Hello,

We put together desilting sets for owners of fish ponds, canals and settling basins. We build the power pack, the control desk and the hoses ourselves and adapt them to each customer's site. We have no machine for the water. Please design a tracked, remote-controlled dredging robot that drives on the bed, loosens the sediment and pumps it ashore. We would take 40 a year. It is a mid-priced working tool: cost matters, but so does a long life in sand.

It works under up to 10 m of water, often on soft mud, so keep the ground pressure below 25 kPa, reckoned with its weight in air. It goes in by lorry crane (400 kg at most) or drives down a 1 in 4 concrete ramp. Without hoses it must stay within 1.6 m long, 0.8 m wide and 0.75 m high, for our gates and vans. It should drive at 12 m/min or more.

One pass should loosen a strip at least 0.4 m wide. The cutter must reach 30 mm below the level the robot drives on, and lift 120 mm clear of it. Some basins have flat concrete floors, which the cutter must not strike.

We need 60 m3/h of sludge through 50 m of 4-inch line with camlock couplings, 5 m up the bank, and 25 m of head with the line shut. Stones of 30 mm must pass. Any that could jam the pump must stay out, and one person must be able to clear a blocked inlet without reaching under a raised head.

Our pack gives 110 l/min at 180 bar through two 50 m DN19 hoses, with a DN12 drain line back. The desk gives 24 V DC, of which the robot may take 190 W, and RS-485 commands. Each drive needs its own speed. If the current fails or someone presses stop, everything must stop and the head must stay up.

Regards

The designer's answer:

**Light enough for mud, heavy enough to push**

I start with weight, because the crane wants little of it and the tracks need some. I aim at 350 kg with oil and hoses. Tracks 150 mm wide with 600 mm between wheel centres press 350 × 9.81 / (2 × 0.15 × 0.6) = 19 kPa. A 100 mm track of the same length would press 29 kPa and miss the limit even as a mean.

A sealed hull would keep the valves dry, but every 100 litres of air takes 100 kg off the tracks. So the hull floods, and each electrical unit is sealed by itself.

The ramp asks for 350 × 9.81 × 0.243 = 830 N plus rolling drag. A 315 cm3 orbital motor gives 400 N m at 100 bar. On a twelve-tooth sprocket of 60 mm pitch (radius 115 mm) that is 3.5 kN a side, so I need no gearbox. At 21 r/min the track runs 21 × 0.72 = 15 m/min. The teeth go right through windows in the band and stand 5 mm out beyond it, which pushes the mud out.

**A head that loosens, gathers and pumps**

A plain suction mouth would be simplest. Mine is 460 × 175 mm, and at 60 m3/h water enters it at only 0.2 m/s, which will not lift packed sand. I therefore put a 200 mm auger in front, with flights of two hands that bring the sediment to the middle. They span 450 mm from end to end, with a gap of about 75 mm in the middle. The suction won't break up packed sand there, so the flights alone would loosen only 450 − 75 = 375 mm. An 8 mm cutting bar therefore bridges the gap, with its edge on the flights' radius. It is welded to the tube and to the inner ends of both flights. The hood's side plates reach 12 mm lower than the flights, so on flat concrete the plates touch first and the flights stay about 12 mm clear.

The auger motor could sit in line with the shaft. It would still pass the gate, but it would stand more than 60 mm outside the skirts, down in the sludge. I put it above the auger, inside the drive plate, with a 16B roller chain in a case outside. At the 130 bar relief setting the 200 cm3 motor makes at most 200 × 130 / (20π) = 414 N m. On the 53 mm pitch radius that is a 7.8 kN pull, against a chain strength of 60 kN. At the cutting bar's edge, 0.1 m out, it leaves 414 × 14 / 13 / 0.1 = 4.5 kN, which the flights help the tube to carry.

If the pump stood on the hull, a suction hose would have to follow the head through 35 degrees. Bent on 350 mm it needs 213 mm of arc plus two 56 mm cuffs, which is nearly all of the 349 mm between mouth and pump. A rigid suction box is shorter and leaves the bending to the discharge side. So the pump rides on the head, 74 mm behind the lift pivot, where its weight helps the lift.

A channel impeller would use less oil, but every stone would have to go between its vanes. I choose a vortex pump, whose 180 mm impeller leaves 61 mm of free chamber under the vanes. At 60 m3/h the 102 mm hose runs at 2 m/s and loses about 3 m over 50 m. With 5 m of lift and sludge of 1,200 kg/m3 that is 0.0167 × 1200 × 9.81 × 8 = 1.6 kW; 10 m down, the sludge's extra weight adds 0.3. The motor gives 34 N m × 262 rad/s = 8.9 kW, so even 22% efficiency is enough. The rim runs at 23.6 m/s, and v²/2g = 28 m, so 25 m against a shut line is plausible.

Sand decides the materials. Casing and impeller are sand cast in 42CrMo4 and hardened to 50 HRC. The wear plate and cover are 450 HB wear steel. The silicon carbide seal stands on the sludge side, where pressure closes its faces, with an oil chamber behind it. A grid with 39 × 53 mm openings spans the suction box. A cover in each side wall opens in front of it, so it is cleared from the side with the head on the ground.

**Frame, lift and hull**

At 40 a year I avoid press tools. Frame, hull and head are mostly laser-cut and folded S235, welded in jigs. The frames' inner plates are S355, because they alone carry each track's twist to the crossbeam. Holes that must line up are drilled after welding. Idlers are cast iron; rollers are turned from C45. Both run on pairs of 6004 bearings in oil behind cassette seals.

Two 40/25 cylinders of 90 mm stroke push the head on a lever of about 150 mm; one in the middle would stand in the pump's way. I estimate the head at 102 kg. Even with 40 kg of sludge and all of it hung at the auger, it needs 142 × 9.81 × 0.45 = 630 N m. At 130 bar the pair gives 2 × 16.3 kN × 0.14 m = 4.6 kN m. The head swings 10.3 degrees down and 24.6 up.

The housings stand only 7 mm above the tracks, so the hull is a separate weldment, bolted on after the tracks are fitted.

**Two oil lines, five speeds**

With two supply hoses the valves must be aboard. The pump takes 19 cm3 × 2,500 = 48 l/min, the auger 24, the tracks 13 and the lift 4. With leakage I allow 95 of the 110 l/min. Two milled steel manifolds carry proportional valves for the tracks, lift and auger, and a cartridge in a distributor block feeds the pump. All close or centre without current. Counterbalance valves hold the lift and shut the tracks' lines. Standing lines are steel tube; moving ones are hose.

Five valves, the light bar and two side lamps draw 5 × 1.25 + 1.25 + 0.26 = 7.8 A, or 186 W. The driver board sits in a milled aluminium box under the bonnet, with wet-mate plugs, so it can be shut and tested on the bench.

The discharge hose bends on 350 mm at the least. I set the crossbeam 35 mm lower than the outriggers and leave a 160 mm gap up through tail plate, cover and hatch. The hose slides there between rubber guards as the head moves.

**Putting it together and opening it up**

Wheels, motors and sprockets go into the frame first, then the slack tracks. The hull follows with pockets, lamps and manifolds fitted, then the finished head with its cylinders, the pump, the rear cover with its blocks, the control box on its deck, and the bonnet. To change a track, I jack that side up, take off the skirt and the idler's collars, and slide the idler back 25 mm, which frees 50 mm of track. The sprocket then comes off its hub with the slack track.

**Against the brief**

- **Size:** met, within 1,600 × 800 × 750 mm. Length is about 1,360 mm from the towing eyes to the head, raised to where it reaches furthest; width 693 from the bearing's dome nuts on the left to the skirt screws on the right; height 644 over the drain fitting.
- **Mass and ground pressure:** the mass is met by estimate, at 350 kg of 400. The slings go through slots in the 4 mm housing sides, whose strength must be worked out before the first lift. The pressure is met only as a mean, at 19 kPa. With the head raised, I put its centre about 0.5 m ahead of the tracks' middle, which moves the load forward by some 102 × 500 / 350 = 146 mm. From 31 mm on, the tracks' front edge presses more than 25 kPa, so the limit is missed there. The tracks must grow longer and wider, for which the gate leaves 240 and 107 mm, and the hull's weight must move to the rear; the sizes have to be worked out within 400 kg. Length added behind won't do alone: the load stays 300 − 146 = 154 mm from the front axles, where even tracks 203 mm wide press 2 × 350 × 9.81 / (3 × 0.154 × 2 × 0.203) = 37 kPa.
- **Speed and ramp:** 15 m/min against 12, and 7 kN of pull against 830 N plus drag, so met by calculation. The tracks have no brake, and motor leakage lets the robot creep on a slope, so it must not be parked there without a line. Each track motor needs a spring-applied brake, which may cost room between the motors. The oil that releases it must come from between spool and counterbalance valve, where it drains at centre; the motor's own lines stay shut under pressure.
- **Cut:** width (400 mm), depth (30) and lift (120) are met. The flights and the cutting bar between them loosen 450 mm. The flights reach 39 mm below the tracks. Raised, the hood's lowest edge is 161 mm up, but the pump's sump behind it hangs 44 mm above the ground. The tracks run mostly beside the cut, so passes must overlap.
- **Concrete floors:** met on a flat floor, by about 12 mm.
- **Flow and head:** to be tested.
- **Stones and clearing:** met; 38 mm passes the grid, against 30 asked and 61 free under the pump's vanes.
- **Depth:** the control box's 6 mm lid sees about 15 MPa at 1 bar, and yields at 240. The seals are to be tested.
- **Supplies:** 95 of 110 l/min, met; the DN12 line drains the pump motor's case. The robot itself takes 186 of 190 W. But 50 m of 4 mm2 cable has 0.44 ohm there and back and loses 3.4 V at 7.8 A, so the desk would have to give 27 V × 7.8 A = 211 W. The buyer must say if it may; if not, the coils must draw less. RS-485 is planned on the same cable, but the driver board's circuit has yet to be drawn. I estimate a 20 bar loss in the oil hoses, but 45 in cold water. That leaves 135 bar, before the drop in valves and fittings, for a pump motor that wants 125, so its full torque in cold water is to be tested.
- **Separate speeds and coupling:** met; each track, the lift, the auger and the pump have their own pressure-compensated valve, and the slurry hose ends in a 4-inch camlock adaptor.
- **Stopping and holding:** missed on a slope, where the tracks creep; for the rest the valves are chosen for it; to be tested. The lift's holding valve stands on the manifold, so a burst cylinder hose would still let the head down. Each cylinder must carry its own, with no hose between, and the manifold's must come out, or it traps the pilot pressure that opens them.
- **Life in sand:** not shown; the wear of the unhardened flights and cutting bar is to be tested.
- **Cost:** not costed; that must be done before release.

Three more points stay open. The track tension has no recoil spring, so a trapped stone loads the idler directly; its axle and screws must be reckoned for that. The lift has no position sensor, so the operator judges depth, if the buyer agrees. And if the head jams under an obstacle at full pressure, each rear hull bolt pulls about 18 kN on a 5 mm folded foot. Over the 28 mm from bolt to wall that makes 18 × 28 / 2 = 252 N m, for which S235 needs 257 mm of foot, and only 30 lie behind the bolt. The foot must be thicker, and I want a proof load there before the first delivery.

**Still to be drawn**

The model below doesn't show these yet:

- **Track brakes and cylinder valves:** they hold up its release.
- **Longer, wider tracks, and weight moved to the rear:** no release before these either, since frame and hull change with them.
- **Thicker hull feet:** due with the new hull.
- **The driver board's circuit:** needed before the first control box is built.

design.py (build123d, millimetres) builds the pieces and their assembly, and ends with product, the parts list, where each made piece names the folder of its shop programs. Its other words: bodies: what moves as one, the first standing still; joins: how the copies of a body hold; joints: a tree, each at 0 in the pose drawn; stops: copies that meet at the end of a range; loops: pins that close a linkage; couples: gears, screws, belts and cables; cables: drawn only; order: each copy with the way it comes from, and how far; show: about six seconds of the product at work; beside: lies by the product; digs: goes into the ground; yearly: how many are made in a year; spec: the ratings, loads, sizes and flows of such a product; drives: what moves each axis; tools: tool points with their payload. Part 1 of 6:

FILE: design.py
"""Tracked hydraulic dredging robot. x runs to the rear, y to the robot's right, z up."""
import math

from build123d import *


X, Y, Z = Vector(1, 0, 0), Vector(0, 1, 0), Vector(0, 0, 1)
SIDES = (-1, 1)  # left, right
UP, DOWN = (Align.CENTER, Align.CENTER, Align.MIN), (Align.CENTER, Align.CENTER, Align.MAX)
PITCH = {3: 0.5, 4: 0.7, 5: 0.8, 6: 1, 8: 1.25, 10: 1.5, 12: 1.75, 16: 2}  # ISO coarse threads
CLEAR = {3: 3.4, 4: 4.5, 5: 5.5, 6: 6.6, 8: 9, 10: 11, 12: 13.5, 16: 18}  # clearance holes
SQUEEZED = 0.8  # a flat rubber gasket's thickness when bolted up, over its free one
WASHERS = {4: (4.3, 9, 0.8), 8: (8.4, 16, 1.6), 10: (10.5, 20, 2), 16: (17, 30, 3)}  # ISO 7089
G14, G38, G12, G34 = (13.157, 1.337), (16.662, 1.337), (20.955, 1.814), (26.441, 1.814)  # ISO 228 pipe threads: diameter, pitch
STUD_L = {G14: 12, G38: 12, G12: 14, G34: 16}  # ISO 1179


def hole(at, along, d, depth, **more):
    """A drilled hole; more: tap, pitch, tap_depth, ream, countersink, flat (its bottom)."""
    return dict(at=Vector(at), along=Vector(along), d=d, depth=depth, **more)


def tapped(at, along, size, length, through=False):
    """A thread of that length, metric (its size) or fine (diameter, pitch), and the core hole under it."""
    d, pitch = size if isinstance(size, tuple) else (size, PITCH[size])
    core, deep = round((d - pitch) * 20) / 20, length + 2 * pitch * through
    return hole(at, along, core, round(deep + 1.6 * pitch + 0.3 * core, 1), tap=d, pitch=pitch, tap_depth=deep)


def port(at, along, size):
    """An ISO 1179-1 port in a milled face."""
    return tapped(at, along, size, STUD_L[size] + math.ceil(15 * size[1]) / 10)


def polar(radius, angles, centre=(0, 0)):
    return [(centre[0] + radius * math.cos(math.radians(a)), centre[1] + radius * math.sin(math.radians(a))) for a in angles]


def square(side, centre=(0, 0)):
    return [(centre[0] + a * side / 2, centre[1] + b * side / 2) for a in SIDES for b in SIDES]


def both_ends(half):
    """A turned section that is the same at both ends, from its half above z = 0."""
    return half + [(r, -z) for r, z in reversed(half)]


def on_plane(x, y, a, b, c):
    """The point over x, y in the plane of three corners."""
    n = (Vector(b) - Vector(a)).cross(Vector(c) - Vector(a))
    return (x, y, a[2] - (n.X * (x - a[0]) + n.Y * (y - a[1])) / n.Z)


def flipped(corners, side=-1):
    return [(x, side * y, z) for x, y, z in corners]


def across(half):
    """A facet that spans the centre line, from its corners on the right."""
    return half + flipped(half[::-1])


# ---- Tracks and running gear
TRACK_Y, TRACK_W, TRACK_PITCH = 256, 150, 60
WHEEL_R, TRACK_BAND, TRACK_TREAD = 110, 11, 10
WHEEL_Z = WHEEL_R + TRACK_BAND + TRACK_TREAD
IDLER_X, TRACK_RUN, SPROCKET_TEETH = 90, 10, 12  # the run in pitches
SPROCKET_X = IDLER_X + TRACK_RUN * TRACK_PITCH
LUG_IN, LUG_OUT, LUG_H, LUG_L = 18, 32, 24, 32  # two rows of guide lugs
TRACK_WINDOW = (34, 16)  # right through the band between its steel cores, so that the teeth push the mud out
TREAD_BLOCK = [(-17, 11), (17, 11), (17, 26), (10, 44), (17, 66), (17, 74), (-17, 74), (-17, 66), (-10, 44), (-17, 26)]
ROLLER_R, ROLLER_XS = 55, (274, 390, 506)
ROLLER_Z = WHEEL_Z - WHEEL_R + ROLLER_R
RIM_HALF, HUB_HALF, HUB_R, BEARING_AT = LUG_IN - 1, 38, 27, 12  # rollers and idlers run on the unbroken lanes beside the windows
WHEEL_BEARING = (20, 27, 42, 12)  # 6004: bore, inner ring, outside, width
WHEEL_SEAL_W, SPACER_D = 12, 25  # a cassette seal brings its own hard sleeve and dirt labyrinth
WHEEL_BORE = [(18, BEARING_AT), (20.99, BEARING_AT), (20.99, HUB_HALF - 0.8), (21.8, HUB_HALF)]  # N7 for the turning outer rings
ROLLER = both_ends(WHEEL_BORE + [(HUB_R - 1, HUB_HALF), (HUB_R, HUB_HALF - 1), (HUB_R, RIM_HALF + 2), (HUB_R + 2, RIM_HALF), (ROLLER_R - 1, RIM_HALF), (ROLLER_R, RIM_HALF - 1)])
IDLER_WEB, IDLER_RIM_R, IDLER_HUB_R = 7, 100, 31  # half the web
IDLER = both_ends(WHEEL_BORE + [(IDLER_HUB_R, HUB_HALF), (IDLER_HUB_R + 1, IDLER_WEB + 5), (IDLER_HUB_R + 6, IDLER_WEB), (IDLER_RIM_R - 7, IDLER_WEB), (IDLER_RIM_R - 2, IDLER_WEB + 4), (IDLER_RIM_R, RIM_HALF), (WHEEL_R - 1, RIM_HALF), (WHEEL_R, RIM_HALF - 1)])
FRAME_IN, FRAME_T, FRAME_TOP = 40, 8, 179  # the inner plate stands this far from the track's middle, and sets the wheels in line with the sprocket
FRAME_OUT = FRAME_IN + FRAME_T
SHIM_T, SHIM_D, SHIM_BORES = 2, 30, (16.5, 10.5)  # the outer plate stands 2 further out; a shim of 1 to 3, picked to fit, fills what welding leaves at each axle
FRAME_GAP, FRAME_FACE = 2 * FRAME_IN + SHIM_T, TRACK_Y + FRAME_OUT + SHIM_T
AXLE_MIDDLE = [(12.5, BEARING_AT), (9.99, BEARING_AT), (9.99, FRAME_IN - 0.8)]  # g6 for the standing inner rings
SPACER_L = FRAME_IN - BEARING_AT - WHEEL_BEARING[3]  # shuts an inner ring in against the frame, and carries the seal's sleeve
AXLE_SPACER = [(10.01, 0), (SPACER_D / 2, 0), (SPACER_D / 2, SPACER_L - 1), (SPACER_D / 2 - 0.5, SPACER_L), (10.01, SPACER_L)]
ROLLER_AXLE = both_ends(AXLE_MIDDLE + [(9.2, FRAME_IN), (0, FRAME_IN)])
IDLER_AXLE_END, IDLER_SLOT, IDLER_TRAVEL = 79, 17, 25  # without its collars the axle slides back that far, which slackens the track by 50
IDLER_AXLE = both_ends(AXLE_MIDDLE + [(9.6, FRAME_IN), (8, FRAME_IN), (8, IDLER_AXLE_END - 1.5), (6.5, IDLER_AXLE_END), (0, IDLER_AXLE_END)])
OIL_PLUG = (8, 1)  # DIN 906
OIL_CROSS_HOLE = hole((SPACER_D / 2, 0, 0), -X, 4, SPACER_D / 2 + 0.5)  # the hubs are filled with oil through their axles
IDLER_AXLE_HOLES = [hole((0, 0, IDLER_AXLE_END), -Z, 7, IDLER_AXLE_END + 4), tapped((0, 0, IDLER_AXLE_END), -Z, OIL_PLUG, 10), OIL_CROSS_HOLE]
COLLAR_R, COLLAR_L = 20, 18
AXLE_COLLAR = [(8.25, 0), (COLLAR_R - 1, 0), (COLLAR_R, 1), (COLLAR_R, COLLAR_L - 1), (COLLAR_R - 1, COLLAR_L), (8.25, COLLAR_L)]
# To change a track, that side is jacked up, the skirt and the idler's nuts and collars come off, and the idler slides back. The sprocket is unbolted and drawn off its hub with the slack track,
# the idler leaves forward by the open slots, and the track comes off sideways over the frame.
FRAME_END, FRAME_PAD_ZS = 558, (62, 195)  # the outer plate ends before the sprocket
FRAME_FRONT = [(FRAME_END, 85), (225, 85), (205, 100), (45, 100), (45, 170), (54, FRAME_TOP), (FRAME_END, FRAME_TOP)]
FRAME_EAR_R, FRAME_TOP_X = 20, (225, 550)  # the top plate lies between the side plates and sets their gap
RIB_X, RIB_W = (565, 735), 30  # along both edges of the motor's pad, against the track's pull
FRAME_MOTOR_PAD = [(FRAME_TOP_X[1], 85), (FRAME_TOP_X[1], FRAME_TOP), (RIB_X[0], FRAME_PAD_ZS[1]), (RIB_X[1], FRAME_PAD_ZS[1]), (752, 178), (752, 84), (RIB_X[1], FRAME_PAD_ZS[0]), (RIB_X[0], FRAME_PAD_ZS[0])]
TENSION_X, TENSION_T, TENSION_W, TENSION_H, TENSION_OUT, TENSION_SCREW = 124, 12, 26, 50, 13, 70  # the screws reach 44 further, and the slots carry the axle for 35 of that: 70 of track, 3.6%
TENSION_HOLES = [tapped((0, TENSION_OUT, TENSION_T), -Z, 10, TENSION_T, True)]
BEAM_X, BEAM_W, BEAM_H, BEAM_WALL, BEAM_TOP = 600, 60, 60, 5, 165
BEAM_END = TRACK_Y - FRAME_OUT
BEAM_DROP, FOOT_PAD = 35, 40  # the crossbeam lies lower than the outriggers, under the discharge hose, and carries the hull on two pads
OUTRIGGER_X, OUTRIGGER_IN, FOOT_Y = 386, 118, 142
FOOT_XS, FOOT_HOLE, CRUSH_TUBE = (OUTRIGGER_X, BEAM_X), 17.5, (28, 14)  # M16 bolts, which grip the cylinders' thrust by friction; frame and hull are drilled after welding, from one jig
OUTRIGGER_HOLES = [hole((0, FOOT_Y, BEAM_H / 2), -Z, FOOT_HOLE, BEAM_H + 7)]
CRUSH_TUBE_HOLES = [hole((0, 0, BEAM_H - 2 * BEAM_WALL), -Z, FOOT_HOLE, BEAM_H)]
FOOT_PAD_HOLES = [tapped((0, 0, BEAM_DROP), -Z, 16, 21)]
SPROCKET_T, SPROCKET_TIP, SPROCKET_PILOT, SPROCKET_BOLTS = 12, 126, 60, polar(43, range(30, 360, 60))
SPROCKET_TOOTH = [(WHEEL_R - 3, 16), (WHEEL_R + 7, 16), (SPROCKET_TIP - 3, 13), (SPROCKET_TIP, 9)]  # one flank: upright where it meets the core
SPROCKET_HOLES = [hole((x, y, SPROCKET_T), -Z, CLEAR[10], SPROCKET_T + 4) for x, y in SPROCKET_BOLTS]
HUB_L, HUB_SEAT, HUB_FLANGE, MOTOR_SHAFT = 52, 34, 12, 32
SPROCKET_HUB = [(16, 0.8), (16.8, 0), (29, 0), (30, 1), (30, HUB_SEAT - HUB_FLANGE), (54, HUB_SEAT - HUB_FLANGE), (55, HUB_SEAT - HUB_FLANGE + 1), (55, HUB_SEAT), (29.9, HUB_SEAT), (29.9, HUB_L - 1), (28.9, HUB_L), (16.8, HUB_L), (16, HUB_L - 0.8)]
HUB_HOLES = [tapped((x, y, HUB_SEAT), -Z, 10, HUB_FLANGE, True) for x, y in SPROCKET_BOLTS]
KEYS = {32: (10, 8, 5, 3.3), 30: (8, 7, 4, 3.3), 25: (8, 7, 4, 3.3), 20: (6, 6, 3.5, 2.8)}  # DIN 6885: width, height, depth in the shaft and in the hub
END_WASHER = (48, 5)
SKIRT_Y, SKIRT_T, SKIRT_ROUND, SKIRT_SCREWS = 334, 5, 4, [(225, 134), (531, 142)]
SKIRT = [(112, 267), (724, 267), (783, 203), (667, 121), (509, 107), (457, 132), (336, 122), (289, 87), (180, 79), (78, 223)]
SKIRT_SLOT_X, SKIRT_SLOT_Z, SKIRT_SLOT_STEP, SKIRT_SLOT_W, SKIRT_SLOT_H, SKIRT_SLOT_LESS, SKIRT_SLOT_LEAN = 195, 237, 57, 32, 74, 8, 34
SKIRT_SMALL_SLOTS, SKIRT_SMALL_H = [(515, 81), (617, 31)], 18
STANDOFF_L = SKIRT_Y - FRAME_FACE
OUTER_PLATE_HOLES = [tapped((x, FRAME_T / 2, z), -Y, 8, FRAME_T, True) for x, z in SKIRT_SCREWS]

# ---- Orbital motors: square flange with an 80 pilot and four holes on a 100 circle
MOTOR_PILOT, MOTOR_BOLTS, MOTOR_FLANGE, MOTOR_FLANGE_T, MOTOR_D = 80, 70.7, 88, 12, 95
MOTOR_PORTS, MOTOR_PAD, MOTOR_SHOULDER = (62, 96), 48, 8
AUGER_MOTOR_L, TRAVEL_MOTOR_L = 146, 168
MOTOR_SHAFT_END, MOTOR_KEY = MOTOR_SHOULDER + HUB_L - 1, (33.5, 45)  # the key's middle and length

# ---- Hull
HULL_IN, HULL_T, HULL_TOP, HULL_LOW, HULL_END = 170, 5, 338, 205, 770
HULL_OUT = HULL_IN + HULL_T
DECK_LOW, DECK_X, DECK_Y = 331, (-104, -36), 205  # the deck bridges the walls under the bonnet and carries the control box
FOOT_X = (OUTRIGGER_X - BEAM_H / 2, BEAM_X + BEAM_W / 2)
SHELF_X, SHELF_IN, SHELF_Z, SHELF_T = (355, 660), 114, 275, 8  # the walls are cut down to two shelves, and the middle stays free for the discharge hose
HULL_WALL = [(DECK_X[1] + 3, HULL_TOP), (DECK_X[1] + 3, DECK_LOW), (-104, DECK_LOW), (-104, 252), (-46, HULL_LOW), (FOOT_X[0] - 35, HULL_LOW), (FOOT_X[0], BEAM_TOP + HULL_T), (FOOT_X[1], BEAM_TOP + HULL_T), (FOOT_X[1] + 35, HULL_LOW), (HULL_END, HULL_LOW), (HULL_END, HULL_TOP),
             (745, HULL_TOP), (715, SHELF_Z), (200, SHELF_Z), (140, HULL_TOP)]
DECK_Z, DECK_SCREWS = DECK_LOW + HULL_T, [(x, s * 192) for s in SIDES for x in (-90, -50)]
TAIL_LOW, TAIL_EYES, TAIL_SCREWS = 140, (140, 235), (130, 326)
TAIL_GAP, TAIL_GAP_LOW = 160, 178  # the discharge hose swings in a gap that runs up through tail plate, cover and hatch: its width and bottom
TAIL_HOLES = [hole((HULL_END + HULL_T, s * TAIL_SCREWS[0], TAIL_SCREWS[1]), -X, CLEAR[6], HULL_T + 3) for s in SIDES]
# Side housings: corners of the inner skin, on the right
HOUSING_T, HOUSING_END_T, HOUSING_Y, HOUSING_LOW, HOUSING_CREASE, HOUSING_TOP, HOUSING_TOP_Y = 4, 5, 327, 269, 342, 502, 257
HOUSING_MID, HOUSING_HALF, HOUSING_TOP_HALF, HOUSING_FACET_IN, HOUSING_LIP_IN = 423, 347, 100, 225, 215
HOUSING_FRONT, HOUSING_BASE = HOUSING_MID - HOUSING_HALF - HOUSING_END_T, HOUSING_LOW + HOUSING_T  # the walls stand on the floor, whose edge shows as a seam
UMBILICAL_AT = (250, 298)  # its socket in the left housing's rear end: y and z
HOUSING_BAND = [(HOUSING_MID + a * HOUSING_HALF, HOUSING_Y, z) for a, z in ((-1, HOUSING_BASE), (1, HOUSING_BASE), (1, HOUSING_CREASE), (-1, HOUSING_CREASE))]
HOUSING_LIP = [(HOUSING_MID + a * HOUSING_TOP_HALF, y, HOUSING_TOP) for a, y in ((-1, HOUSING_TOP_Y), (1, HOUSING_TOP_Y), (1, HOUSING_LIP_IN), (-1, HOUSING_LIP_IN))]
HOUSING_SLOPE = [HOUSING_BAND[3], HOUSING_BAND[2], HOUSING_LIP[1], HOUSING_LIP[0]]
HOUSING_WALL = [(HOUSING_MID - HOUSING_HALF, y, z) for y, z in ((HULL_OUT, HOUSING_BASE), (HOUSING_Y, HOUSING_BASE), (HOUSING_Y, HOUSING_CREASE), (HOUSING_FACET_IN, HOUSING_CREASE), (HOUSING_LIP_IN, 328), (HULL_OUT, 328))]
HOUSING_FACET = [HOUSING_WALL[3], HOUSING_WALL[2], HOUSING_LIP[0], (HOUSING_LIP[0][0], HOUSING_FACET_IN, HOUSING_TOP)]
SLING_XS, SLING_SLOT, SLING_BAND_Z, SLING_UP = (180, 700), (54, 20), 316, 23  # pairs of slots across the crease
HOSE_SLOT_AT, HOSE_SLOT = (282, 42), (62, 48)  # for the auger's hoses in the right front facet: y, and the way up from the crease; its length up the facet and width
POCKET = [(360, 35), (582, 35), (490, 136), (360, 136)]  # x, and the way up the slope from the crease
POCKET_RIM, POCKET_RIM_T, POCKET_WALL, POCKET_BACK = 11, 4, 3, 249
POCKET_SCREWS, POCKET_LEDGE, SIDE_LAMP = [(400, 455), (478, 455)], (269, 446), (392, 408)  # the screws sit on a ledge along the top: its face and its lower edge
SIDE_LAMP_THREAD, SIDE_LAMP_STUD = (20, 1.5), 10  # its hollow stud screws into the post and clamps the pocket; the lead's 16 mm plug goes first through the 18.5 core
POST_X, POST_T = (365, 490), 5  # carries the pocket and its lamp
POST_HOLES = [tapped((x, POST_T / 2, z), -Y, 5, POST_T, True) for x, z in POCKET_SCREWS] + [tapped((SIDE_LAMP[0], POST_T / 2, SIDE_LAMP[1]), -Y, SIDE_LAMP_THREAD, POST_T, True)]
COVER_T, COVER_Z, COVER_SCREWS = 4, HOUSING_TOP + HOUSING_T, [(350, 232), (455, 232)]
COVER_OUT = COVER_Z + COVER_T
COVER_TOP = across([(348, 152, COVER_Z), (326, 160, COVER_Z), (326, HOUSING_TOP_Y, COVER_Z), (440, HOUSING_TOP_Y, COVER_Z), (500, 222, COVER_Z), (524, 222, COVER_Z)])
COVER_SLOPE = across([(524, 222, COVER_Z), (HULL_END + HULL_T, 222, 345)])
COVER_LIP = across([(HULL_END + HULL_T, 222, 345), (HULL_END + HULL_T, 222, 315)])
HATCH, HATCH_WINDOW, HATCH_AT, WELD_NUT = (250, 360), (230, 300), 129, (11, 5)  # over the plugs and pipes; DIN 929 M6
HATCH_SCREWS = [(a * 90, b * 166) for a in SIDES for b in SIDES]
HATCH_NOTCH = (-12, 40)  # where the hose's gap ends, from the hatch's middle, and its corners
COVER_FALL = Vector(HULL_END + HULL_T - COVER_SLOPE[0][0], 0, COVER_SLOPE[1][2] - COVER_Z).normalized()
HATCH_FACE = Plane(Vector(COVER_SLOPE[0][0], 0, COVER_Z) + COVER_FALL * HATCH_AT, COVER_FALL, COVER_FALL.cross(Y)).offset(COVER_T)
# Chin: corners of the inner skin, on the right
CHIN_T, CHIN_X, CHIN_TOP, CHIN_Y = 3, -180, DECK_LOW, 227
CHIN_A, CHIN_B, CHIN_C = (CHIN_X, 198, 300), (-121, CHIN_Y, 295), (-106, 152, 252)
CHIN_K = on_plane(*(a + 0.3 * (b - a) for a, b in zip(CHIN_A[:2], CHIN_B)), CHIN_A, CHIN_C, flipped([CHIN_C])[0])
CHIN_FRONT = across([(*CHIN_A[:2], CHIN_TOP), CHIN_A])
CHIN_SLOPE = across([CHIN_A, CHIN_K, CHIN_C])
CHIN_CHEEK = [CHIN_K, CHIN_B, CHIN_C]
CHIN_CORNER = [(*CHIN_A[:2], CHIN_TOP), (*CHIN_B[:2], CHIN_TOP), CHIN_B, CHIN_K, CHIN_A]
CHIN_SIDE = [(*CHIN_B[:2], CHIN_TOP), (HOUSING_FRONT, CHIN_Y, CHIN_TOP), (HOUSING_FRONT, CHIN_Y, CHIN_B[2]), CHIN_B]
CHIN_FLOOR = [CHIN_B, (HOUSING_FRONT, CHIN_Y, CHIN_B[2]), (HOUSING_FRONT, HULL_OUT, 271), (-104, HULL_OUT, 271)]
CHIN_PLATE_X, BUFFER_AT, BUFFER_D = -118, (-148, 160), 20
KNOB_Z, KNOB_D, KNOB_THREAD, KNOB_PIN, KNOB_TRAVEL = 320, 19, (8, 1), 5, 8
TONGUE_X, TONGUE_T, TONGUE_BITE, TONGUE_RAMP, TONGUE_RAMP_H = -166, 12, 4.5, 33, 28  # a hook whose ramp pushes the pin back as the bonnet shuts
TONGUE_LEDGE = KNOB_Z - KNOB_PIN / 2 - 0.4
TONGUE_TIP = (TONGUE_X + TONGUE_RAMP_H * math.tan(math.radians(TONGUE_RAMP)), TONGUE_LEDGE - 1 - TONGUE_RAMP_H)
TONGUE_WINDOW = (TONGUE_X + 8, 34, TONGUE_T + 10)  # in the chin plate: x, length, width
CHIN_HOLES = [tapped((CHIN_X - CHIN_T, 0, KNOB_Z), X, KNOB_THREAD, CHIN_T, True)]
CHIN_PLATE_HOLES = [hole((BUFFER_AT[0], s * BUFFER_AT[1], CHIN_TOP), -Z, CLEAR[6], CHIN_T + 3) for s in SIDES]

# ---- Bonnet: corners of the inner skin, on the right
BONNET_T, BONNET_LOW, BONNET_Y, TRAY_Y = 3, 341, 254.5, 145
NOSE_TOP, NOSE_LOW, SHOULDER = (-212.5, 207, 452), (-193.5, 207, BONNET_LOW), (-133, BONNET_Y, 443)
RIDGE, RIDGE_END = (249, 190, 539.5), (343, 190, 536.5)
NOSE_LEAN = (NOSE_LOW[0] - NOSE_TOP[0]) / (NOSE_TOP[2] - BONNET_LOW)
CORNER_LOW = (SHOULDER[0] + NOSE_LEAN * (SHOULDER[2] - BONNET_LOW), BONNET_Y, BONNET_LOW)
SHOULDER_PEAK = on_plane(213, BONNET_Y, NOSE_TOP, SHOULDER, RIDGE)
BONNET_TIP = on_plane(306, BONNET_Y, RIDGE, RIDGE_END, SHOULDER_PEAK)
TOP_PLANE = (NOSE_TOP, RIDGE, flipped([RIDGE])[0])
TRAY_MOUTH, TRAY_FRONT, TRAY_END = on_plane(-85, TRAY_Y, *TOP_PLANE), (-85, TRAY_Y, 463), (RIDGE_END[0], TRAY_Y, 521)
NOSE = across([NOSE_TOP, NOSE_LOW])
BONNET_TOP = across([NOSE_TOP, RIDGE, (RIDGE[0], TRAY_Y, RIDGE[2]), TRAY_MOUTH])
BONNET_TAIL = [RIDGE, RIDGE_END, (RIDGE_END[0], TRAY_Y, RIDGE_END[2]), (RIDGE[0], TRAY_Y, RIDGE[2])]
BONNET_SIDE = [SHOULDER, SHOULDER_PEAK, BONNET_TIP, (5, BONNET_Y, BONNET_LOW), CORNER_LOW]
BONNET_FACETS = [[NOSE_TOP, SHOULDER, CORNER_LOW, NOSE_LOW], [NOSE_TOP, RIDGE, SHOULDER_PEAK, SHOULDER], [RIDGE, RIDGE_END, BONNET_TIP, SHOULDER_PEAK]]
TRAY_WALL = [TRAY_FRONT, TRAY_END, BONNET_TAIL[2], BONNET_TAIL[3], TRAY_MOUTH]
LAMP_Z, BEZEL, BEZEL_T, WINDOW, PANE_T, LENSES, LENS_STEP = 400, (300, 89), 4, (252, 40), 4, 10, 24
BEZEL_SCREWS = [(-140, 0), (140, 0)] + [(u, s * 33) for u in (-121, 0, 121) for s in SIDES]
BEZEL_CORNER, BEZEL_CHAMFERS = 3, (2.5, 1.5)  # round the outside and round the window, on the handle plate too
NOSE_FACE = Plane((NOSE_LOW[0] - NOSE_LEAN * (LAMP_Z - BONNET_LOW), 0, LAMP_Z), -Y, (-1, 0, -NOSE_LEAN)).offset(BONNET_T)
HANDLE_X, HANDLE, HANDLE_WINDOW = -145, (110, 70), (70, 34)
HANDLE_SCREWS = [(a * 45, b * 25) for a in SIDES for b in SIDES]
HANDLE_FACE = Plane(on_plane(HANDLE_X, 0, *TOP_PLANE), -Y, (NOSE_TOP[2] - RIDGE[2], 0, RIDGE[0] - NOSE_TOP[0])).offset(BONNET_T)
BEZEL_HOLES, HANDLE_HOLES = ([hole((x, y, BEZEL_T), -Z, CLEAR[4], BEZEL_T + 2, countersink=9.1) for x, y in spots] for spots in (BEZEL_SCREWS, HANDLE_SCREWS))
SILL_T, BAR_EAR_T = 3, 2
CABLE_CLIPS, CLIP_RISE, CLIP_WAY = [(30, 490), (160, 510), (285, 526)], 5, Vector(1, 0, 0.14).normalized()  # for the light bar's cable
LOOM_CLIPS, LOOM_Y, LOOM_RISE, LOOM_D = (240, 110), 240, 10, 14.5  # under each front facet, this far up from the crease, they gather the leads clear of the hoses
HINGE, HINGE_EAR_Y, HINGE_EAR_T, HINGE_BASE_T, HINGE_R, HINGE_PIN, BONNET_OPEN = (365, 530), 186, 8, 20, 11, 10, 55
HINGE_BASE_Y, HINGE_BASE_END, HINGE_SCREWS = HINGE_EAR_Y - HINGE_EAR_T / 2 - 1 - HINGE_BASE_T / 2, 505, (400, 480)
HINGE_BASE_HOLES = [tapped((HINGE[0], HINGE_BASE_T / 2, HINGE[1]), -Y, 8, HINGE_BASE_T, True)] + [tapped((x, 0, COVER_OUT), Z, 8, 13) for x in HINGE_SCREWS]
HINGE_EAR_HOLES = [hole((HINGE[0], HINGE_EAR_T / 2, HINGE[1]), -Y, HINGE_PIN + 0.2, HINGE_EAR_T + 4)]
STRUT_LOW, STRUT_HIGH, STRUT_RISE, STRUT_OPEN, STRUT_STROKE = (0, 356), (190, 500), 11, 385, 150
STRUT_TAB_HOLES = [tapped((STRUT_HIGH[0], HULL_T / 2, STRUT_HIGH[1]), -Y, 6, HULL_T, True)]
STRUT_EAR_HOLES = [tapped((STRUT_LOW[0], HULL_OUT, STRUT_LOW[1]), -Y, 6, HULL_T, True)]  # the strut is the open bonnet's stop and pulls on this stud

# ---- Arms and lift
PIVOT, PIVOT_PIN = (20, 310), 25
LUG_T, LUG_R, LUG_YS, ARM_HUB_R, ARM_HUB_Y, ARM_HUB_L, BUSH = 12, 32, (246, 294), 30, 253, 34, (25, 32.04, 16)  # ISO 4379 bushes, r6 in an H7 bore
PIVOT_LUG_HOLES = [hole((PIVOT[0], LUG_T / 2, PIVOT[1]), -Y, PIVOT_PIN - 0.4, LUG_T + 9, ream=PIVOT_PIN)]
INNER_LUG_HOLES = PIVOT_LUG_HOLES + [tapped((PIVOT[0], 0, PIVOT[1] + LUG_R), -Z, 6, LUG_R - PIVOT_PIN / 2, True)]  # a grub screw keeps the pin from turning
ARM_HUB_BORE = 32  # both hubs are bored in line after welding
ARM_HUB = both_ends([(ARM_HUB_BORE / 2, ARM_HUB_L / 2 - 0.6), (ARM_HUB_BORE / 2 + 0.6, ARM_HUB_L / 2), (ARM_HUB_R - 2, ARM_HUB_L / 2), (ARM_HUB_R, ARM_HUB_L / 2 - 2)])
ARM_HUB_HOLES = [tapped((ARM_HUB_R, 0, 0), -X, 6, ARM_HUB_R - ARM_HUB_BORE / 2 + 1, True)]  # a grease nipple underneath feeds the gap between the bushes
PIVOT_GRIP, PIVOT_CLIP = LUG_YS[1] - LUG_YS[0] + LUG_T, (19, 37, 1.75)  # DIN 6799: groove, outside, thickness
ARM_IN, ARM_INNER_T, ARM_OUT, ARM_T, ARM_BAND_T = 274, 10, 312, 4, 3
HOOD_T, HOOD_TOP, HOOD_FRONT, HOOD_REAR, HOOD_LOW, HOOD_Y = 4, 251, -420, -255, 20, (-322, 250)
ARM_BACK = [(-57, 353), (-115, 353), (-183, 303), (-223, 220)]  # under the band
ARM_TOE = [(-221, 192), (HOOD_REAR + 3, 155)]
ARM_FOOT = [(-217, 205), *ARM_TOE, (HOOD_REAR, 151)]
ARM_INNER = [(12, 337), *ARM_BACK, *ARM_FOOT, (HOOD_REAR, 50), (-87, 249), (-48, 279), (8, 284)]
ARM_OUTER = [*ARM_BACK, *ARM_FOOT, (HOOD_REAR, 61), (-84, 269), (-57, 279)]
ARM_FACE, ARM_FACE_NOTCH = [(-48, 279), (-81, 267), (-195, 132), (-226, 141), (-226, 219), (-185, 305), (-116, 356), (-57, 356)], (-55, 318)
CHEVRON, CHEVRON_STEP = [(-136, 318), (-124, 295), (-99, 292), (-136, 277)], (-23, -33.7)
ARM_SPACERS, ARM_SPACER_D = [(-158, 223), (-123, 267)], 24
RAM_Y, RAM_ANCHOR, RAM_EYE, RAM_PIN, RAM_LUG_T, RAM_LUG_R, RAM_LUG_DY = 145, (326, 140), (20, 160), 20, 8, 19, 17
RAM_CLOSED, RAM_STROKE, RAM_PORTS, RAM_PORT_H, RAM_CLIP = 280, 90, (46, 164), 35, (15, 29, 1.5)


def lift_at(length):
    """The arms' angle when the cylinders are that long."""
    a, b = math.dist(PIVOT, RAM_EYE), math.dist(PIVOT, RAM_ANCHOR)
    corner = lambda c: math.degrees(math.acos((a * a + b * b - c * c) / (2 * a * b)))
    return corner(length) - corner(math.dist(RAM_EYE, RAM_ANCHOR))


LIFT_RANGE = (math.ceil(10 * lift_at(RAM_CLOSED)) / 10, math.floor(10 * lift_at(RAM_CLOSED + RAM_STROKE)) / 10)  # the ends of the stroke stop the arms, 10.3 down and 24.6 up, with 11 mm or more left to chin, knob and bonnet
RAM_GRIP, PIN_PLAY = 2 * RAM_LUG_DY + RAM_LUG_T, 0.03
PIN_END_ROOM = 1.5  # between a welded, painted fork and its pin's clip
RAM_GRUBS = ((RAM_ANCHOR, -1), (RAM_EYE, 1))  # from below and from above
ANCHOR_LUG_HOLES, ROD_LUG_HOLES = ([hole((x, RAM_LUG_T / 2, z), -Y, RAM_PIN - 0.4, RAM_LUG_T + 8, ream=RAM_PIN), tapped((x, 0, z + up * (RAM_LUG_R + 1)), -up * Z, 4, RAM_LUG_R + 1 - RAM_PIN / 2, True)] for (x, z), up in RAM_GRUBS)


def pin_section(d, grip, head, clip):
    """A headed pin with a groove for an E-clip; z = 0 under the head."""
    r, g = d / 2 - PIN_PLAY, grip + PIN_END_ROOM
    end = g + clip[2] + 3.75
    return [(0, 4), (head / 2 - 1, 4), (head / 2, 3), (head / 2, 0), (r, 0), (r, -g), (clip[0] / 2, -g), (clip[0] / 2, -g - clip[2] - 0.05), (r, -g - clip[2] - 0.05), (r, 1 - end), (r - 1, -end), (0, -end)]


PIVOT_PIN_SECTION, RAM_PIN_SECTION = pin_section(PIVOT_PIN, PIVOT_GRIP, 44, PIVOT_CLIP), pin_section(RAM_PIN, RAM_GRIP, 28, RAM_CLIP)

# ---- Head
AUGER, UCF_BOLTS, UCF_FLANGE_T, JOURNAL = (-393, 132), 83, 14, 30
END_PLATE = [(HOOD_FRONT, HOOD_TOP), (HOOD_REAR, HOOD_TOP), (HOOD_REAR, HOOD_LOW), (-390, HOOD_LOW), (-478, 103), (-478, 189)]
DRIVE_T = 10
DRIVE_OUT = HOOD_Y[1] + DRIVE_T
DRIVE_PLATE = [(-478, 371), (-442, 410), (-357, 410), (-318, 368), (-309, 295), (-263, HOOD_TOP), *END_PLATE[1:5]]
HOOD_MOUTH, HOOD_EAR = (230, 40, 215), (316, 44, 172)  # half width, low, high; the ear carries the right arm
DOUBLER_ZS = (28, 200)
GUSSET, GUSSET_T, GUSSET_XS, EAR_GUSSET_ZS = [(0, 0), (35, 0), (35, 24), (17, 42), (0, 42)], 8, (-390, -318), (62, 154)
CHAIN_PITCH, CHAIN_LINKS, CHAIN_TEETH, CHAIN_ROLLER, CHAIN_Y = 25.4, 30, (13, 14), 15.88, 283  # ISO 606 16B-1, as near the bearing as it can run
CHAIN_SPAN = 208  # leaves a new chain 3 of slack, so that it goes on endless, together with both sprockets
MOTOR_AT = (AUGER[0], AUGER[1] + CHAIN_SPAN)
CHAIN_RADII = [CHAIN_PITCH / 2 / math.sin(math.pi / n) for n in CHAIN_TEETH]


def chain_pins(taut=9, seated=(7, 8), leg=3):
    """The chain's pins, with the motor's sprocket at the origin and the auger's on +x: those of the taut rear strand, those on each sprocket, and those of the slack strand on each side of the tensioner's shoe."""
    (r1, r2), (n1, n2) = CHAIN_RADII, CHAIN_TEETH
    a = math.degrees(math.asin((r2 - r1) / CHAIN_SPAN))
    run = CHAIN_SPAN * math.cos(math.radians(a)) / CHAIN_PITCH  # in pitches
    rear = [Vector(k * CHAIN_PITCH, r1).rotate(Axis.Z, a) for k in range(taut)]
    auger = [Vector(CHAIN_SPAN, 0) + Vector(0, r2).rotate(Axis.Z, a - (taut + k - run) * 360 / n2) for k in range(seated[1])]
    motor = [Vector(0, r1).rotate(Axis.Z, a + k * 360 / n1) for k in range(seated[0], 0, -1)]
    chord = motor[0] - auger[-1]
    step, bend = chord.normalized() * CHAIN_PITCH, math.degrees(math.acos((chord.length / CHAIN_PITCH - 1) / (2 * leg)))
    front = [auger[-1] + step.rotate(Axis.Z, -bend) * k for k in range(1, leg + 1)] + [motor[0] - step.rotate(Axis.Z, bend) * k for k in range(leg, 0, -1)]
    return rear + auger + front + motor


CHAIN_PLANE = Plane((MOTOR_AT[0], CHAIN_Y, MOTOR_AT[1]), -Z, -Y)
CHAIN_GAPS = [CHAIN_PLANE.from_local_coords(p) - CHAIN_PLANE.from_local_coords((x, 0, 0)) for p, x in ((chain_pins()[-3], 0), (chain_pins()[12], CHAIN_SPAN))]  # a tooth gap and the key of each sprocket
DRIVE_KEY_TURN = math.degrees(math.atan2(-CHAIN_GAPS[1].Z, CHAIN_GAPS[1].X))
CHAIN_HUB_D, CHAIN_HUB_ZS, CHAIN_TOOTH_T, CHAIN_SET_Z = 64, (-27, 20), 16.2, -19  # the hubs cover the whole keys
CHAIN_PLATES, CHAIN_PIN = ((8.5, 12.2, 21), (13.8, 16.9, 20)), (8.28, 19.5)  # inner and outer plates: faces and depth; the pin and half its length
CASE_T, CASE_Y, CASE_POST, CASE_POST_D = 2, 315, (AUGER[0], 208), 16  # the post stands between the chain's strands
CASE_POST_HOLES = [tapped((0, 0, CASE_Y - DRIVE_OUT), -Z, 8, 13)]
CASE = [(-476, 370), (-441, 408), (-358, 408), (-320, 367), (-306, 237), (-320, 102), (-364, 58), (-427, 58), (-476, 104)]
BLOCK_T, BLOCK_L, BLOCK_H, BLOCK_TAB, BLOCK_SCREW = 20, 12, 32, (4, 12), 16
BLOCK_SPOTS = [(CASE[0][0], 340), (CASE[0][0], 141)]
BLOCK_HOLES = [tapped((0, BLOCK_SCREW, 0), X, 8, BLOCK_L, True)]
# The tensioner's two shoes pinch both strands and float on the case post, so the taut strand runs straight whichever way the auger turns. Closing the slide by 24 takes up 15 of chain, 2% of wear
SHOE, SHOE_R, SHOE_SCREWS = (15, 44), 40, [(-8.5, s * 12) for s in SIDES]  # thick, long
SHOE_Z = round(MOTOR_AT[1] - (chain_pins()[19].X + chain_pins()[20].X) / 2)
SHOE_XS = [round(AUGER[0] + chain_pins()[k].Y + s * (CHAIN_PLATES[0][2] / 2 + 0.1), 1) for s, k in zip(SIDES, (20, 4))]  # their faces, front and rear
STRAP_Y, STRAP_T, STRAP_FRONT, STRAP_FLOAT = CHAIN_Y + CHAIN_PIN[1] + 1.5, 4, -415, (-3, 42)
SLIDE_T, SLIDE_TRAVEL, SLIDE_SCREWS = 3, 24, [(-372, SHOE_Z + s * 11) for s in SIDES]
STRAP_HOLES = [tapped((x, STRAP_T, z), -Y, 6, STRAP_T, True) for x, z in SLIDE_SCREWS]
RUB_PLATE, RUB_T, TENSIONER_STUDS = [(-473, 221), (-313, 221), (-313, 273), (-473, 273)], 2, [(-406, 263), (-428, 238)]  # the shoes slide on a stainless plate, which two clinch studs hold
BOX_T, THROAT_X, THROAT_T, THROAT_Y = 5, -44, 8, 166  # the suction box, as its inner skin
BOX_MOUTH, BOX_KNEE, BOX_FLOOR = (HOOD_REAR, 238, 220), (-100, 160, 180), (28, 62)
BOX_SLOPE = across([BOX_MOUTH, BOX_KNEE])
BOX_ROOF = across([BOX_KNEE, (THROAT_X, *BOX_KNEE[1:])])
BOX_BOTTOM_PLANE = ((HOOD_REAR, 0, BOX_FLOOR[0]), (THROAT_X, 0, BOX_FLOOR[1]), (THROAT_X, 1, BOX_FLOOR[1]))
BOX_LOW = [on_plane(x, y, *BOX_BOTTOM_PLANE) for x, y, _ in (BOX_MOUTH, BOX_KNEE, BOX_ROOF[1])]
SUMP_Y, SUMP_X, SEAT_Z, SEAT_T, SEAT_Y, SEAT_END = 58, (110, 165), 148, 8, 100, 185
GRID_X, GRID_T, GRID_BAR, GRID_CELLS = -92, 6, 6, (7, 2)  # openings of 39 x 53 over the box's whole width let solids of 38 through, and stop what the pump can't pass
CLEANOUT_AT, CLEANOUT, CLEANOUT_WINDOW = (88, 114), (150, 112), (106, 92)  # one in each side wall before the grid, along from the mouth and up: it is cleared from the side, with the head on the ground
CLEANOUT_SCREWS = [(s * 64, s * 32) for s in SIDES]  # the front one low, under the arm
BOX_WAYS = [Vector(BOX_KNEE[0] - BOX_MOUTH[0], s * (BOX_KNEE[1] - BOX_MOUTH[1]), 0).normalized() for s in SIDES]
CLEANOUT_FACES = [Plane(Vector(HOOD_REAR, s * BOX_MOUTH[1], CLEANOUT_AT[1]) + way * CLEANOUT_AT[0], way, way.cross(Z)) for s, way in zip(SIDES, BOX_WAYS)]  # on the inner skin, both facing left
VENT_AT, VENT_THREAD = Vector(-58, -95, BOX_KNEE[2] + BOX_T), (10, 1)  # a plug in the roof lets the air out, and takes a vacuum gauge
BOX_ROOF_HOLES = [tapped(VENT_AT, -Z, VENT_THREAD, BOX_T, True)]
TUBE_D, TUBE_WALL, TUBE_Y = 76, 4, (-276, 202)
FLIGHT_D, FLIGHT_PITCH, FLIGHT_T, FLIGHT_START = 200, 264, 4, 120  # both begin 120 degrees up from the front
FLIGHTS = {-1: (-49, 285), 1: (30, 215)}  # side: y where it begins, degrees
CUTTING_BAR = (8, 8, 4)  # bridges the gap between the flights: its thickness, how far it runs on past where they begin, and the relief behind its edge
CROSS_BOLT_Y, PLUG_R, STUB_L, BUSH_L = 140, TUBE_D / 2 - TUBE_WALL - 0.2, 43, 80
CROSS_BOLT_WAY = X.rotate(Axis.Z, 45)  # between the flight's turns, which leaves room for a socket at both ends
TAIL_STUB = [(0, -14), (PLUG_R - 1, -14), (PLUG_R, -13), (PLUG_R, 0), (TUBE_D / 2, 0), (TUBE_D / 2, 4), (14.98, 4), (14.98, STUB_L - 1), (14, STUB_L), (0, STUB_L)]
DRIVE_BUSH = [(15, -BUSH_L), (PLUG_R - 1, -BUSH_L), (PLUG_R, 1 - BUSH_L), (PLUG_R, 0), (TUBE_D / 2, 0), (TUBE_D / 2, 4), (16, 4), (15, 3)]
DRIVE_SHAFT_Y, DRIVE_KEY = (120, 309), (285.5, 40)  # the middle and length of its two keys
DRIVE_SHAFT = [(0, DRIVE_SHAFT_Y[0]), (14, DRIVE_SHAFT_Y[0]), (14.98, DRIVE_SHAFT_Y[0] + 1), (14.98, DRIVE_SHAFT_Y[1] - 1), (14, DRIVE_SHAFT_Y[1]), (0, DRIVE_SHAFT_Y[1])]
TUBE_HOLES, DRIVE_BUSH_HOLES, DRIVE_SHAFT_HOLES = ([hole(CROSS_BOLT_WAY * r + Z * z, -CROSS_BOLT_WAY, 10.2, 2 * r + 4)] for r, z in ((TUBE_D / 2, CROSS_BOLT_Y), (PLUG_R, CROSS_BOLT_Y - TUBE_Y[1]), (JOURNAL / 2, CROSS_BOLT_Y)))

# ---- Vortex pump, about the impeller's axis and the casing's middle
PUMP_X, PUMP_TURN, CASING_LOW, CASING_TOP = 94, -8, -62, 61  # the casing is turned so that its outlet aims at the middle of the tail
VOLUTE_R, VOLUTE_OFF, CHAMBER_R, INLET_D, CASING_WALL = 65, -8, 50, 100, 10
OUTLET_D, OUTLET_Y, OUTLET_END, OUTLET_FLANGE, OUTLET_STOCK = 96, 52, 128, (16, 156, 116), 3
CASING_MOUTH, CASING_BOSS, WEAR_T, WEAR_D = 184, (111, 118), 8, 160
PUMP_Z = SEAT_Z + WEAR_T - CASING_LOW
WEAR_TOP = WEAR_T - CASING_LOW - CHAMBER_R  # the wear plate's spigot is the chamber's floor
WEAR_PLATE = [(INLET_D / 2, 0), (CASING_BOSS[0], 0), (CASING_BOSS[0], WEAR_T), (WEAR_D / 2 - 0.2, WEAR_T), (WEAR_D / 2 - 0.2, WEAR_TOP - 1), (WEAR_D / 2 - 1.2, WEAR_TOP), (INLET_D / 2, WEAR_TOP)]
FEET_R, FEET_ANGLES, LID_BOLT_R, LID_BOLT_ANGLES = 100, (60, 120, 240, 300), 107, range(0, 360, 60)
PUMP_FEET, PUMP_LID_BOLTS, PUMP_HOUSING_BOLTS = polar(FEET_R, FEET_ANGLES), polar(LID_BOLT_R, LID_BOLT_ANGLES), polar(61.5, (0, 90, 180, 270))
WEAR_HOLES = [hole((x, y, WEAR_T), -Z, CLEAR[8], WEAR_T + 4) for x, y in PUMP_FEET]
FLANGE_BOLTS, FLANGE, FLANGE_T, GASKET_T = [(a * 34, b * 64) for a in SIDES for b in SIDES], (126, OUTLET_FLANGE[1]), 10, 2
CASING_TOP_HOLES = [tapped((x, y, CASING_TOP), -Z, 8, 11) for x, y in polar(LID_BOLT_R, [a - PUMP_TURN for a in LID_BOLT_ANGLES])]
CASING_LOW_HOLES = [tapped((x, y, CASING_LOW), Z, 8, 12) for x, y in polar(FEET_R, [a - PUMP_TURN for a in FEET_ANGLES])]
CASING_OUTLET_HOLES = [tapped((OUTLET_END, OUTLET_Y + y, z), -X, 10, 16) for z, y in FLANGE_BOLTS]
EAR_ANGLES, EAR_AT, EAR_R, EAR_T = (135 - PUMP_TURN, 315 - PUMP_TURN), 139, 13, 14  # two ears to lift the casing and clamp it by
EARS = [(VOLUTE_OFF + x, y) for x, y in polar(EAR_AT, EAR_ANGLES)]
EAR_HOLES = [hole((x, y, EAR_T / 2), -Z, CLEAR[6], EAR_T + 4) for x, y in EARS]
LID_GASKET_T, LID_T, LID_PLATE, LID_SPIGOT, PUMP_PAD = 1.5, 12, 25, 3, 145  # the cover is turned from 25 plate, and its spigot centres the rotor in the casing's machined mouth
LID_GAP = SQUEEZED * LID_GASKET_T
LID_LOW, LID_TOP, PUMP_FLANGE_T = CASING_TOP - LID_SPIGOT, CASING_TOP + LID_GAP + LID_T, 11
LID_BOSS = LID_LOW + LID_PLATE
LID_HOLES = [tapped((x, y, LID_TOP), -Z, 8, LID_TOP - LID_LOW, True) for x, y in PUMP_HOUSING_BOLTS]
# The face seal stands on the sludge's side, so the pressure lies round its bellows, closes its faces and holds the seat against its shoulder. Oil behind it wets the faces, and a lip seal parts that oil from the bearing's
SEAL_D, SEAL_SEAT, SEAL_L, LIP_SEAL = 24, (39, 7), 22.5, (30, 47, 7)  # MG1-24 at its working length, 12 bar this way round; DIN 3760
SEAL_Z, SEAL_ROOM, OIL_R, OIL_TOP, OIL_PLUG_Z = LID_BOSS - 3 - SEAL_SEAT[1], (32, 26), 38, 97, 92  # the room round the seal flares toward the impeller, so that the sand is thrown out

PUMP_COVER = [(SEAL_ROOM[0], LID_LOW), (CASING_MOUTH / 2 - 0.6, LID_LOW), (CASING_MOUTH / 2 - 0.1, LID_LOW + 0.5), (CASING_MOUTH / 2 - 0.1, LID_TOP - LID_T), (CASING_BOSS[1], LID_TOP - LID_T), (CASING_BOSS[1], LID_TOP),
              (OIL_R - 0.03, LID_TOP), (OIL_R - 0.03, LID_BOSS - 0.8), (OIL_R - 0.8, LID_BOSS), (SEAL_D / 2 + 2, LID_BOSS), (SEAL_D / 2 + 2, SEAL_Z + SEAL_SEAT[1]), (SEAL_SEAT[0] / 2, SEAL_Z + SEAL_SEAT[1]),
              (SEAL_SEAT[0] / 2, SEAL_Z + 1.5), (SEAL_SEAT[0] / 2 + 0.6, SEAL_Z), (SEAL_ROOM[1], SEAL_Z)]
# One double-row bearing, held by shoulders and circlips. Its room is filled with oil, over the spline, before the motor goes on; the motor sits metal to metal, with its pilot in the bearing's bore
PUMP_BEARING, PUMP_BEARING_Z, PILOT_RING = (25, 33.6, 52, 20.6), 107, (52, 2.5)  # 3205
SHAFT_CLIP, BORE_CLIP = (23.9, 30, 1.2), (55, 45, 2)  # DIN 471 and DIN 472: the groove, the free edge, thickness
CLIP_Z, GEAR_MOTOR_BOLTS, HOUSING_R, HOUSING_FLANGE_R = PUMP_BEARING_Z + PUMP_BEARING[3], square(60), 53, 71
BORE_GROOVE, SHAFT_GROOVE = (CLIP_Z, CLIP_Z + BORE_CLIP[2] + 0.15), (CLIP_Z, CLIP_Z + SHAFT_CLIP[2] + 0.1)
BEARING_SEAT_R = PUMP_BEARING[2] / 2  # J7 for the standing outer ring
RING_SEAT = 2  # the depth of a seat for a 2.5 O-ring
PUMP_HOUSING = [(OIL_R + 0.5, LID_TOP + LID_GAP), (HOUSING_FLANGE_R, LID_TOP + LID_GAP), (HOUSING_FLANGE_R, LID_TOP + PUMP_FLANGE_T - 1), (HOUSING_FLANGE_R - 1, LID_TOP + PUMP_FLANGE_T), (HOUSING_R, LID_TOP + PUMP_FLANGE_T),
                (HOUSING_R, PUMP_PAD - 1), (HOUSING_R - 1, PUMP_PAD), (29.2, PUMP_PAD), (29.2, PUMP_PAD - RING_SEAT), (26.5, PUMP_PAD - RING_SEAT), (BEARING_SEAT_R, PUMP_PAD - RING_SEAT - 0.5), (BEARING_SEAT_R, PUMP_BEARING_Z), (22, PUMP_BEARING_Z),
                (22, PUMP_BEARING_Z - 1), (19, PUMP_BEARING_Z - 1), (19, OIL_TOP + LIP_SEAL[2]), (LIP_SEAL[1] / 2, OIL_TOP + LIP_SEAL[2]), (LIP_SEAL[1] / 2, OIL_TOP + 1), (LIP_SEAL[1] / 2 + 0.5, OIL_TOP), (OIL_R, OIL_TOP), (OIL_R, LID_TOP + LID_GAP + 0.5)]
OIL_PORTS = [Vector(x, y, OIL_PLUG_Z) for x, y in polar(HOUSING_R, (45, 225))]  # to fill the chamber, and to look for water in its oil
PUMP_HOUSING_HOLES = [hole((x, y, LID_TOP + LID_GAP), Z, CLEAR[8], 14) for x, y in PUMP_HOUSING_BOLTS] + [tapped((x, y, PUMP_PAD), -Z, 8, 16) for x, y in GEAR_MOTOR_BOLTS]
PUMP_HOUSING_HOLES += [tapped(at, Vector(-at.X, -at.Y).normalized(), OIL_PLUG, HOUSING_R - OIL_R, True) for at in OIL_PORTS]
# The impeller's rim is turned true with its bore. It is then balanced to ISO 21940 G6.3 at 2500 rpm, 70 g mm, by grinding the shroud's back between the ribs
IMPELLER_R, IMPELLER_ZS, VANES, VANE_T, IMPELLER_BORE, IMPELLER_HUB_R = 90, (8, 11, 41, 49, SEAL_Z - SEAL_L), 6, 10, 20, 22  # hub's end, vanes' edge, shroud's two faces, and the hub's back, on which the bellows stand
BACK_VANE = (54, 7, 6)  # ribs on the shroud's back throw the sand away from the seal
PUMP_SHAFT_TOP, LIP_JOURNAL_Z, PUMP_KEY, IMPELLER_WASHER = 138, OIL_TOP - 4, (30, 25), (32, 5)
SPLINE_TEETH, SPLINE_L, SPLINE_FLANK = 9, 17, (7.2, 1.66)  # DIN 5482 17 x 14, in the hardened shaft's end: 42 MPa on its flanks at the motor's peak; a point of the flank, which is straight
SPLINE_HUB, SPLINE_SHAFT = (6.75, 8.45, 0.04), (6.45, 8.2, 0)  # root, tip, play on each flank
PUMP_SHAFT = [(0, IMPELLER_ZS[0] + 1), (9.2, IMPELLER_ZS[0] + 1), (9.99, IMPELLER_ZS[0] + 2), (9.99, IMPELLER_ZS[4]), (11.6, IMPELLER_ZS[4]), (SEAL_D / 2, IMPELLER_ZS[4] + 1), (SEAL_D / 2, LIP_JOURNAL_Z), (LIP_SEAL[0] / 2 - 0.6, LIP_JOURNAL_Z),
              (LIP_SEAL[0] / 2, LIP_JOURNAL_Z + 1.5), (LIP_SEAL[0] / 2, PUMP_BEARING_Z), (12.505, PUMP_BEARING_Z), (12.505, PUMP_SHAFT_TOP - 0.8), (11.7, PUMP_SHAFT_TOP), (0, PUMP_SHAFT_TOP)]  # the bearing's seat k5
GEAR_MOTOR, GEAR_MOTOR_PORT, GEAR_MOTOR_SINK = (100, 84, 93), 45, 15
# A tail for 4 inch hose, mitred upward so that the hose arches over the crossbeam; a clamp lies behind each of its two beads
SLURRY_HOSE, PIPE_D, PIPE_BORE, PIPE_L, PIPE_RISE, BEAD, CUFF_L, CLAMP_W = (102, 120), 108, 94, 88, 20, (2, 6), 56, 20
PIPE_NECKS = [(PIPE_L - CUFF_L + k * (CLAMP_W + 2 + BEAD[1]), PIPE_L - CUFF_L + k * (CLAMP_W + 2 + BEAD[1]) + CLAMP_W + 2) for k in range(2)]
PIPE = [(PIPE_BORE / 2, -PIPE_D / 2), (PIPE_D / 2, -PIPE_D / 2), (PIPE_D / 2, PIPE_L - CUFF_L), (SLURRY_HOSE[0] / 2 + BEAD[0], PIPE_L - CUFF_L), (SLURRY_HOSE[0] / 2 + BEAD[0], PIPE_L - 4), (SLURRY_HOSE[0] / 2 - 1, PIPE_L), (PIPE_BORE / 2, PIPE_L)]

# ---- Hydraulics
MANIFOLD_X, MANIFOLD_Y, MANIFOLD, STATION = 400, 168, (80, 104, 88), 24  # one on each shelf
STATIONS = {"left track": (-1, -1), "lift": (-1, 1), "right track": (1, -1), "auger": (1, 1)}  # the side, and the place along y: -1 has its ports behind, 1 in front
VALVE_BOLTS = [(-21.5, -15.5), (19, -16.25), (19, 16.25), (-21.5, 15.5)]  # ISO 4401-03
VALVE_PORTS = {"P": (0, -10.4), "A": (-8.75, 0), "T": (0, 10.4), "B": (8.75, 0)}  # ISO 4401-03: clockwise, seen from above
WORK_DEPTHS, GALLERIES, GALLERY_DEEP, VALVE_H, SANDWICH_H = (14, 50), {"P": 20, "T": -20}, 70, 48, 40  # the galleries' x
MANIFOLD_SCREWS = (10, 38)  # from its middle toward the robot's
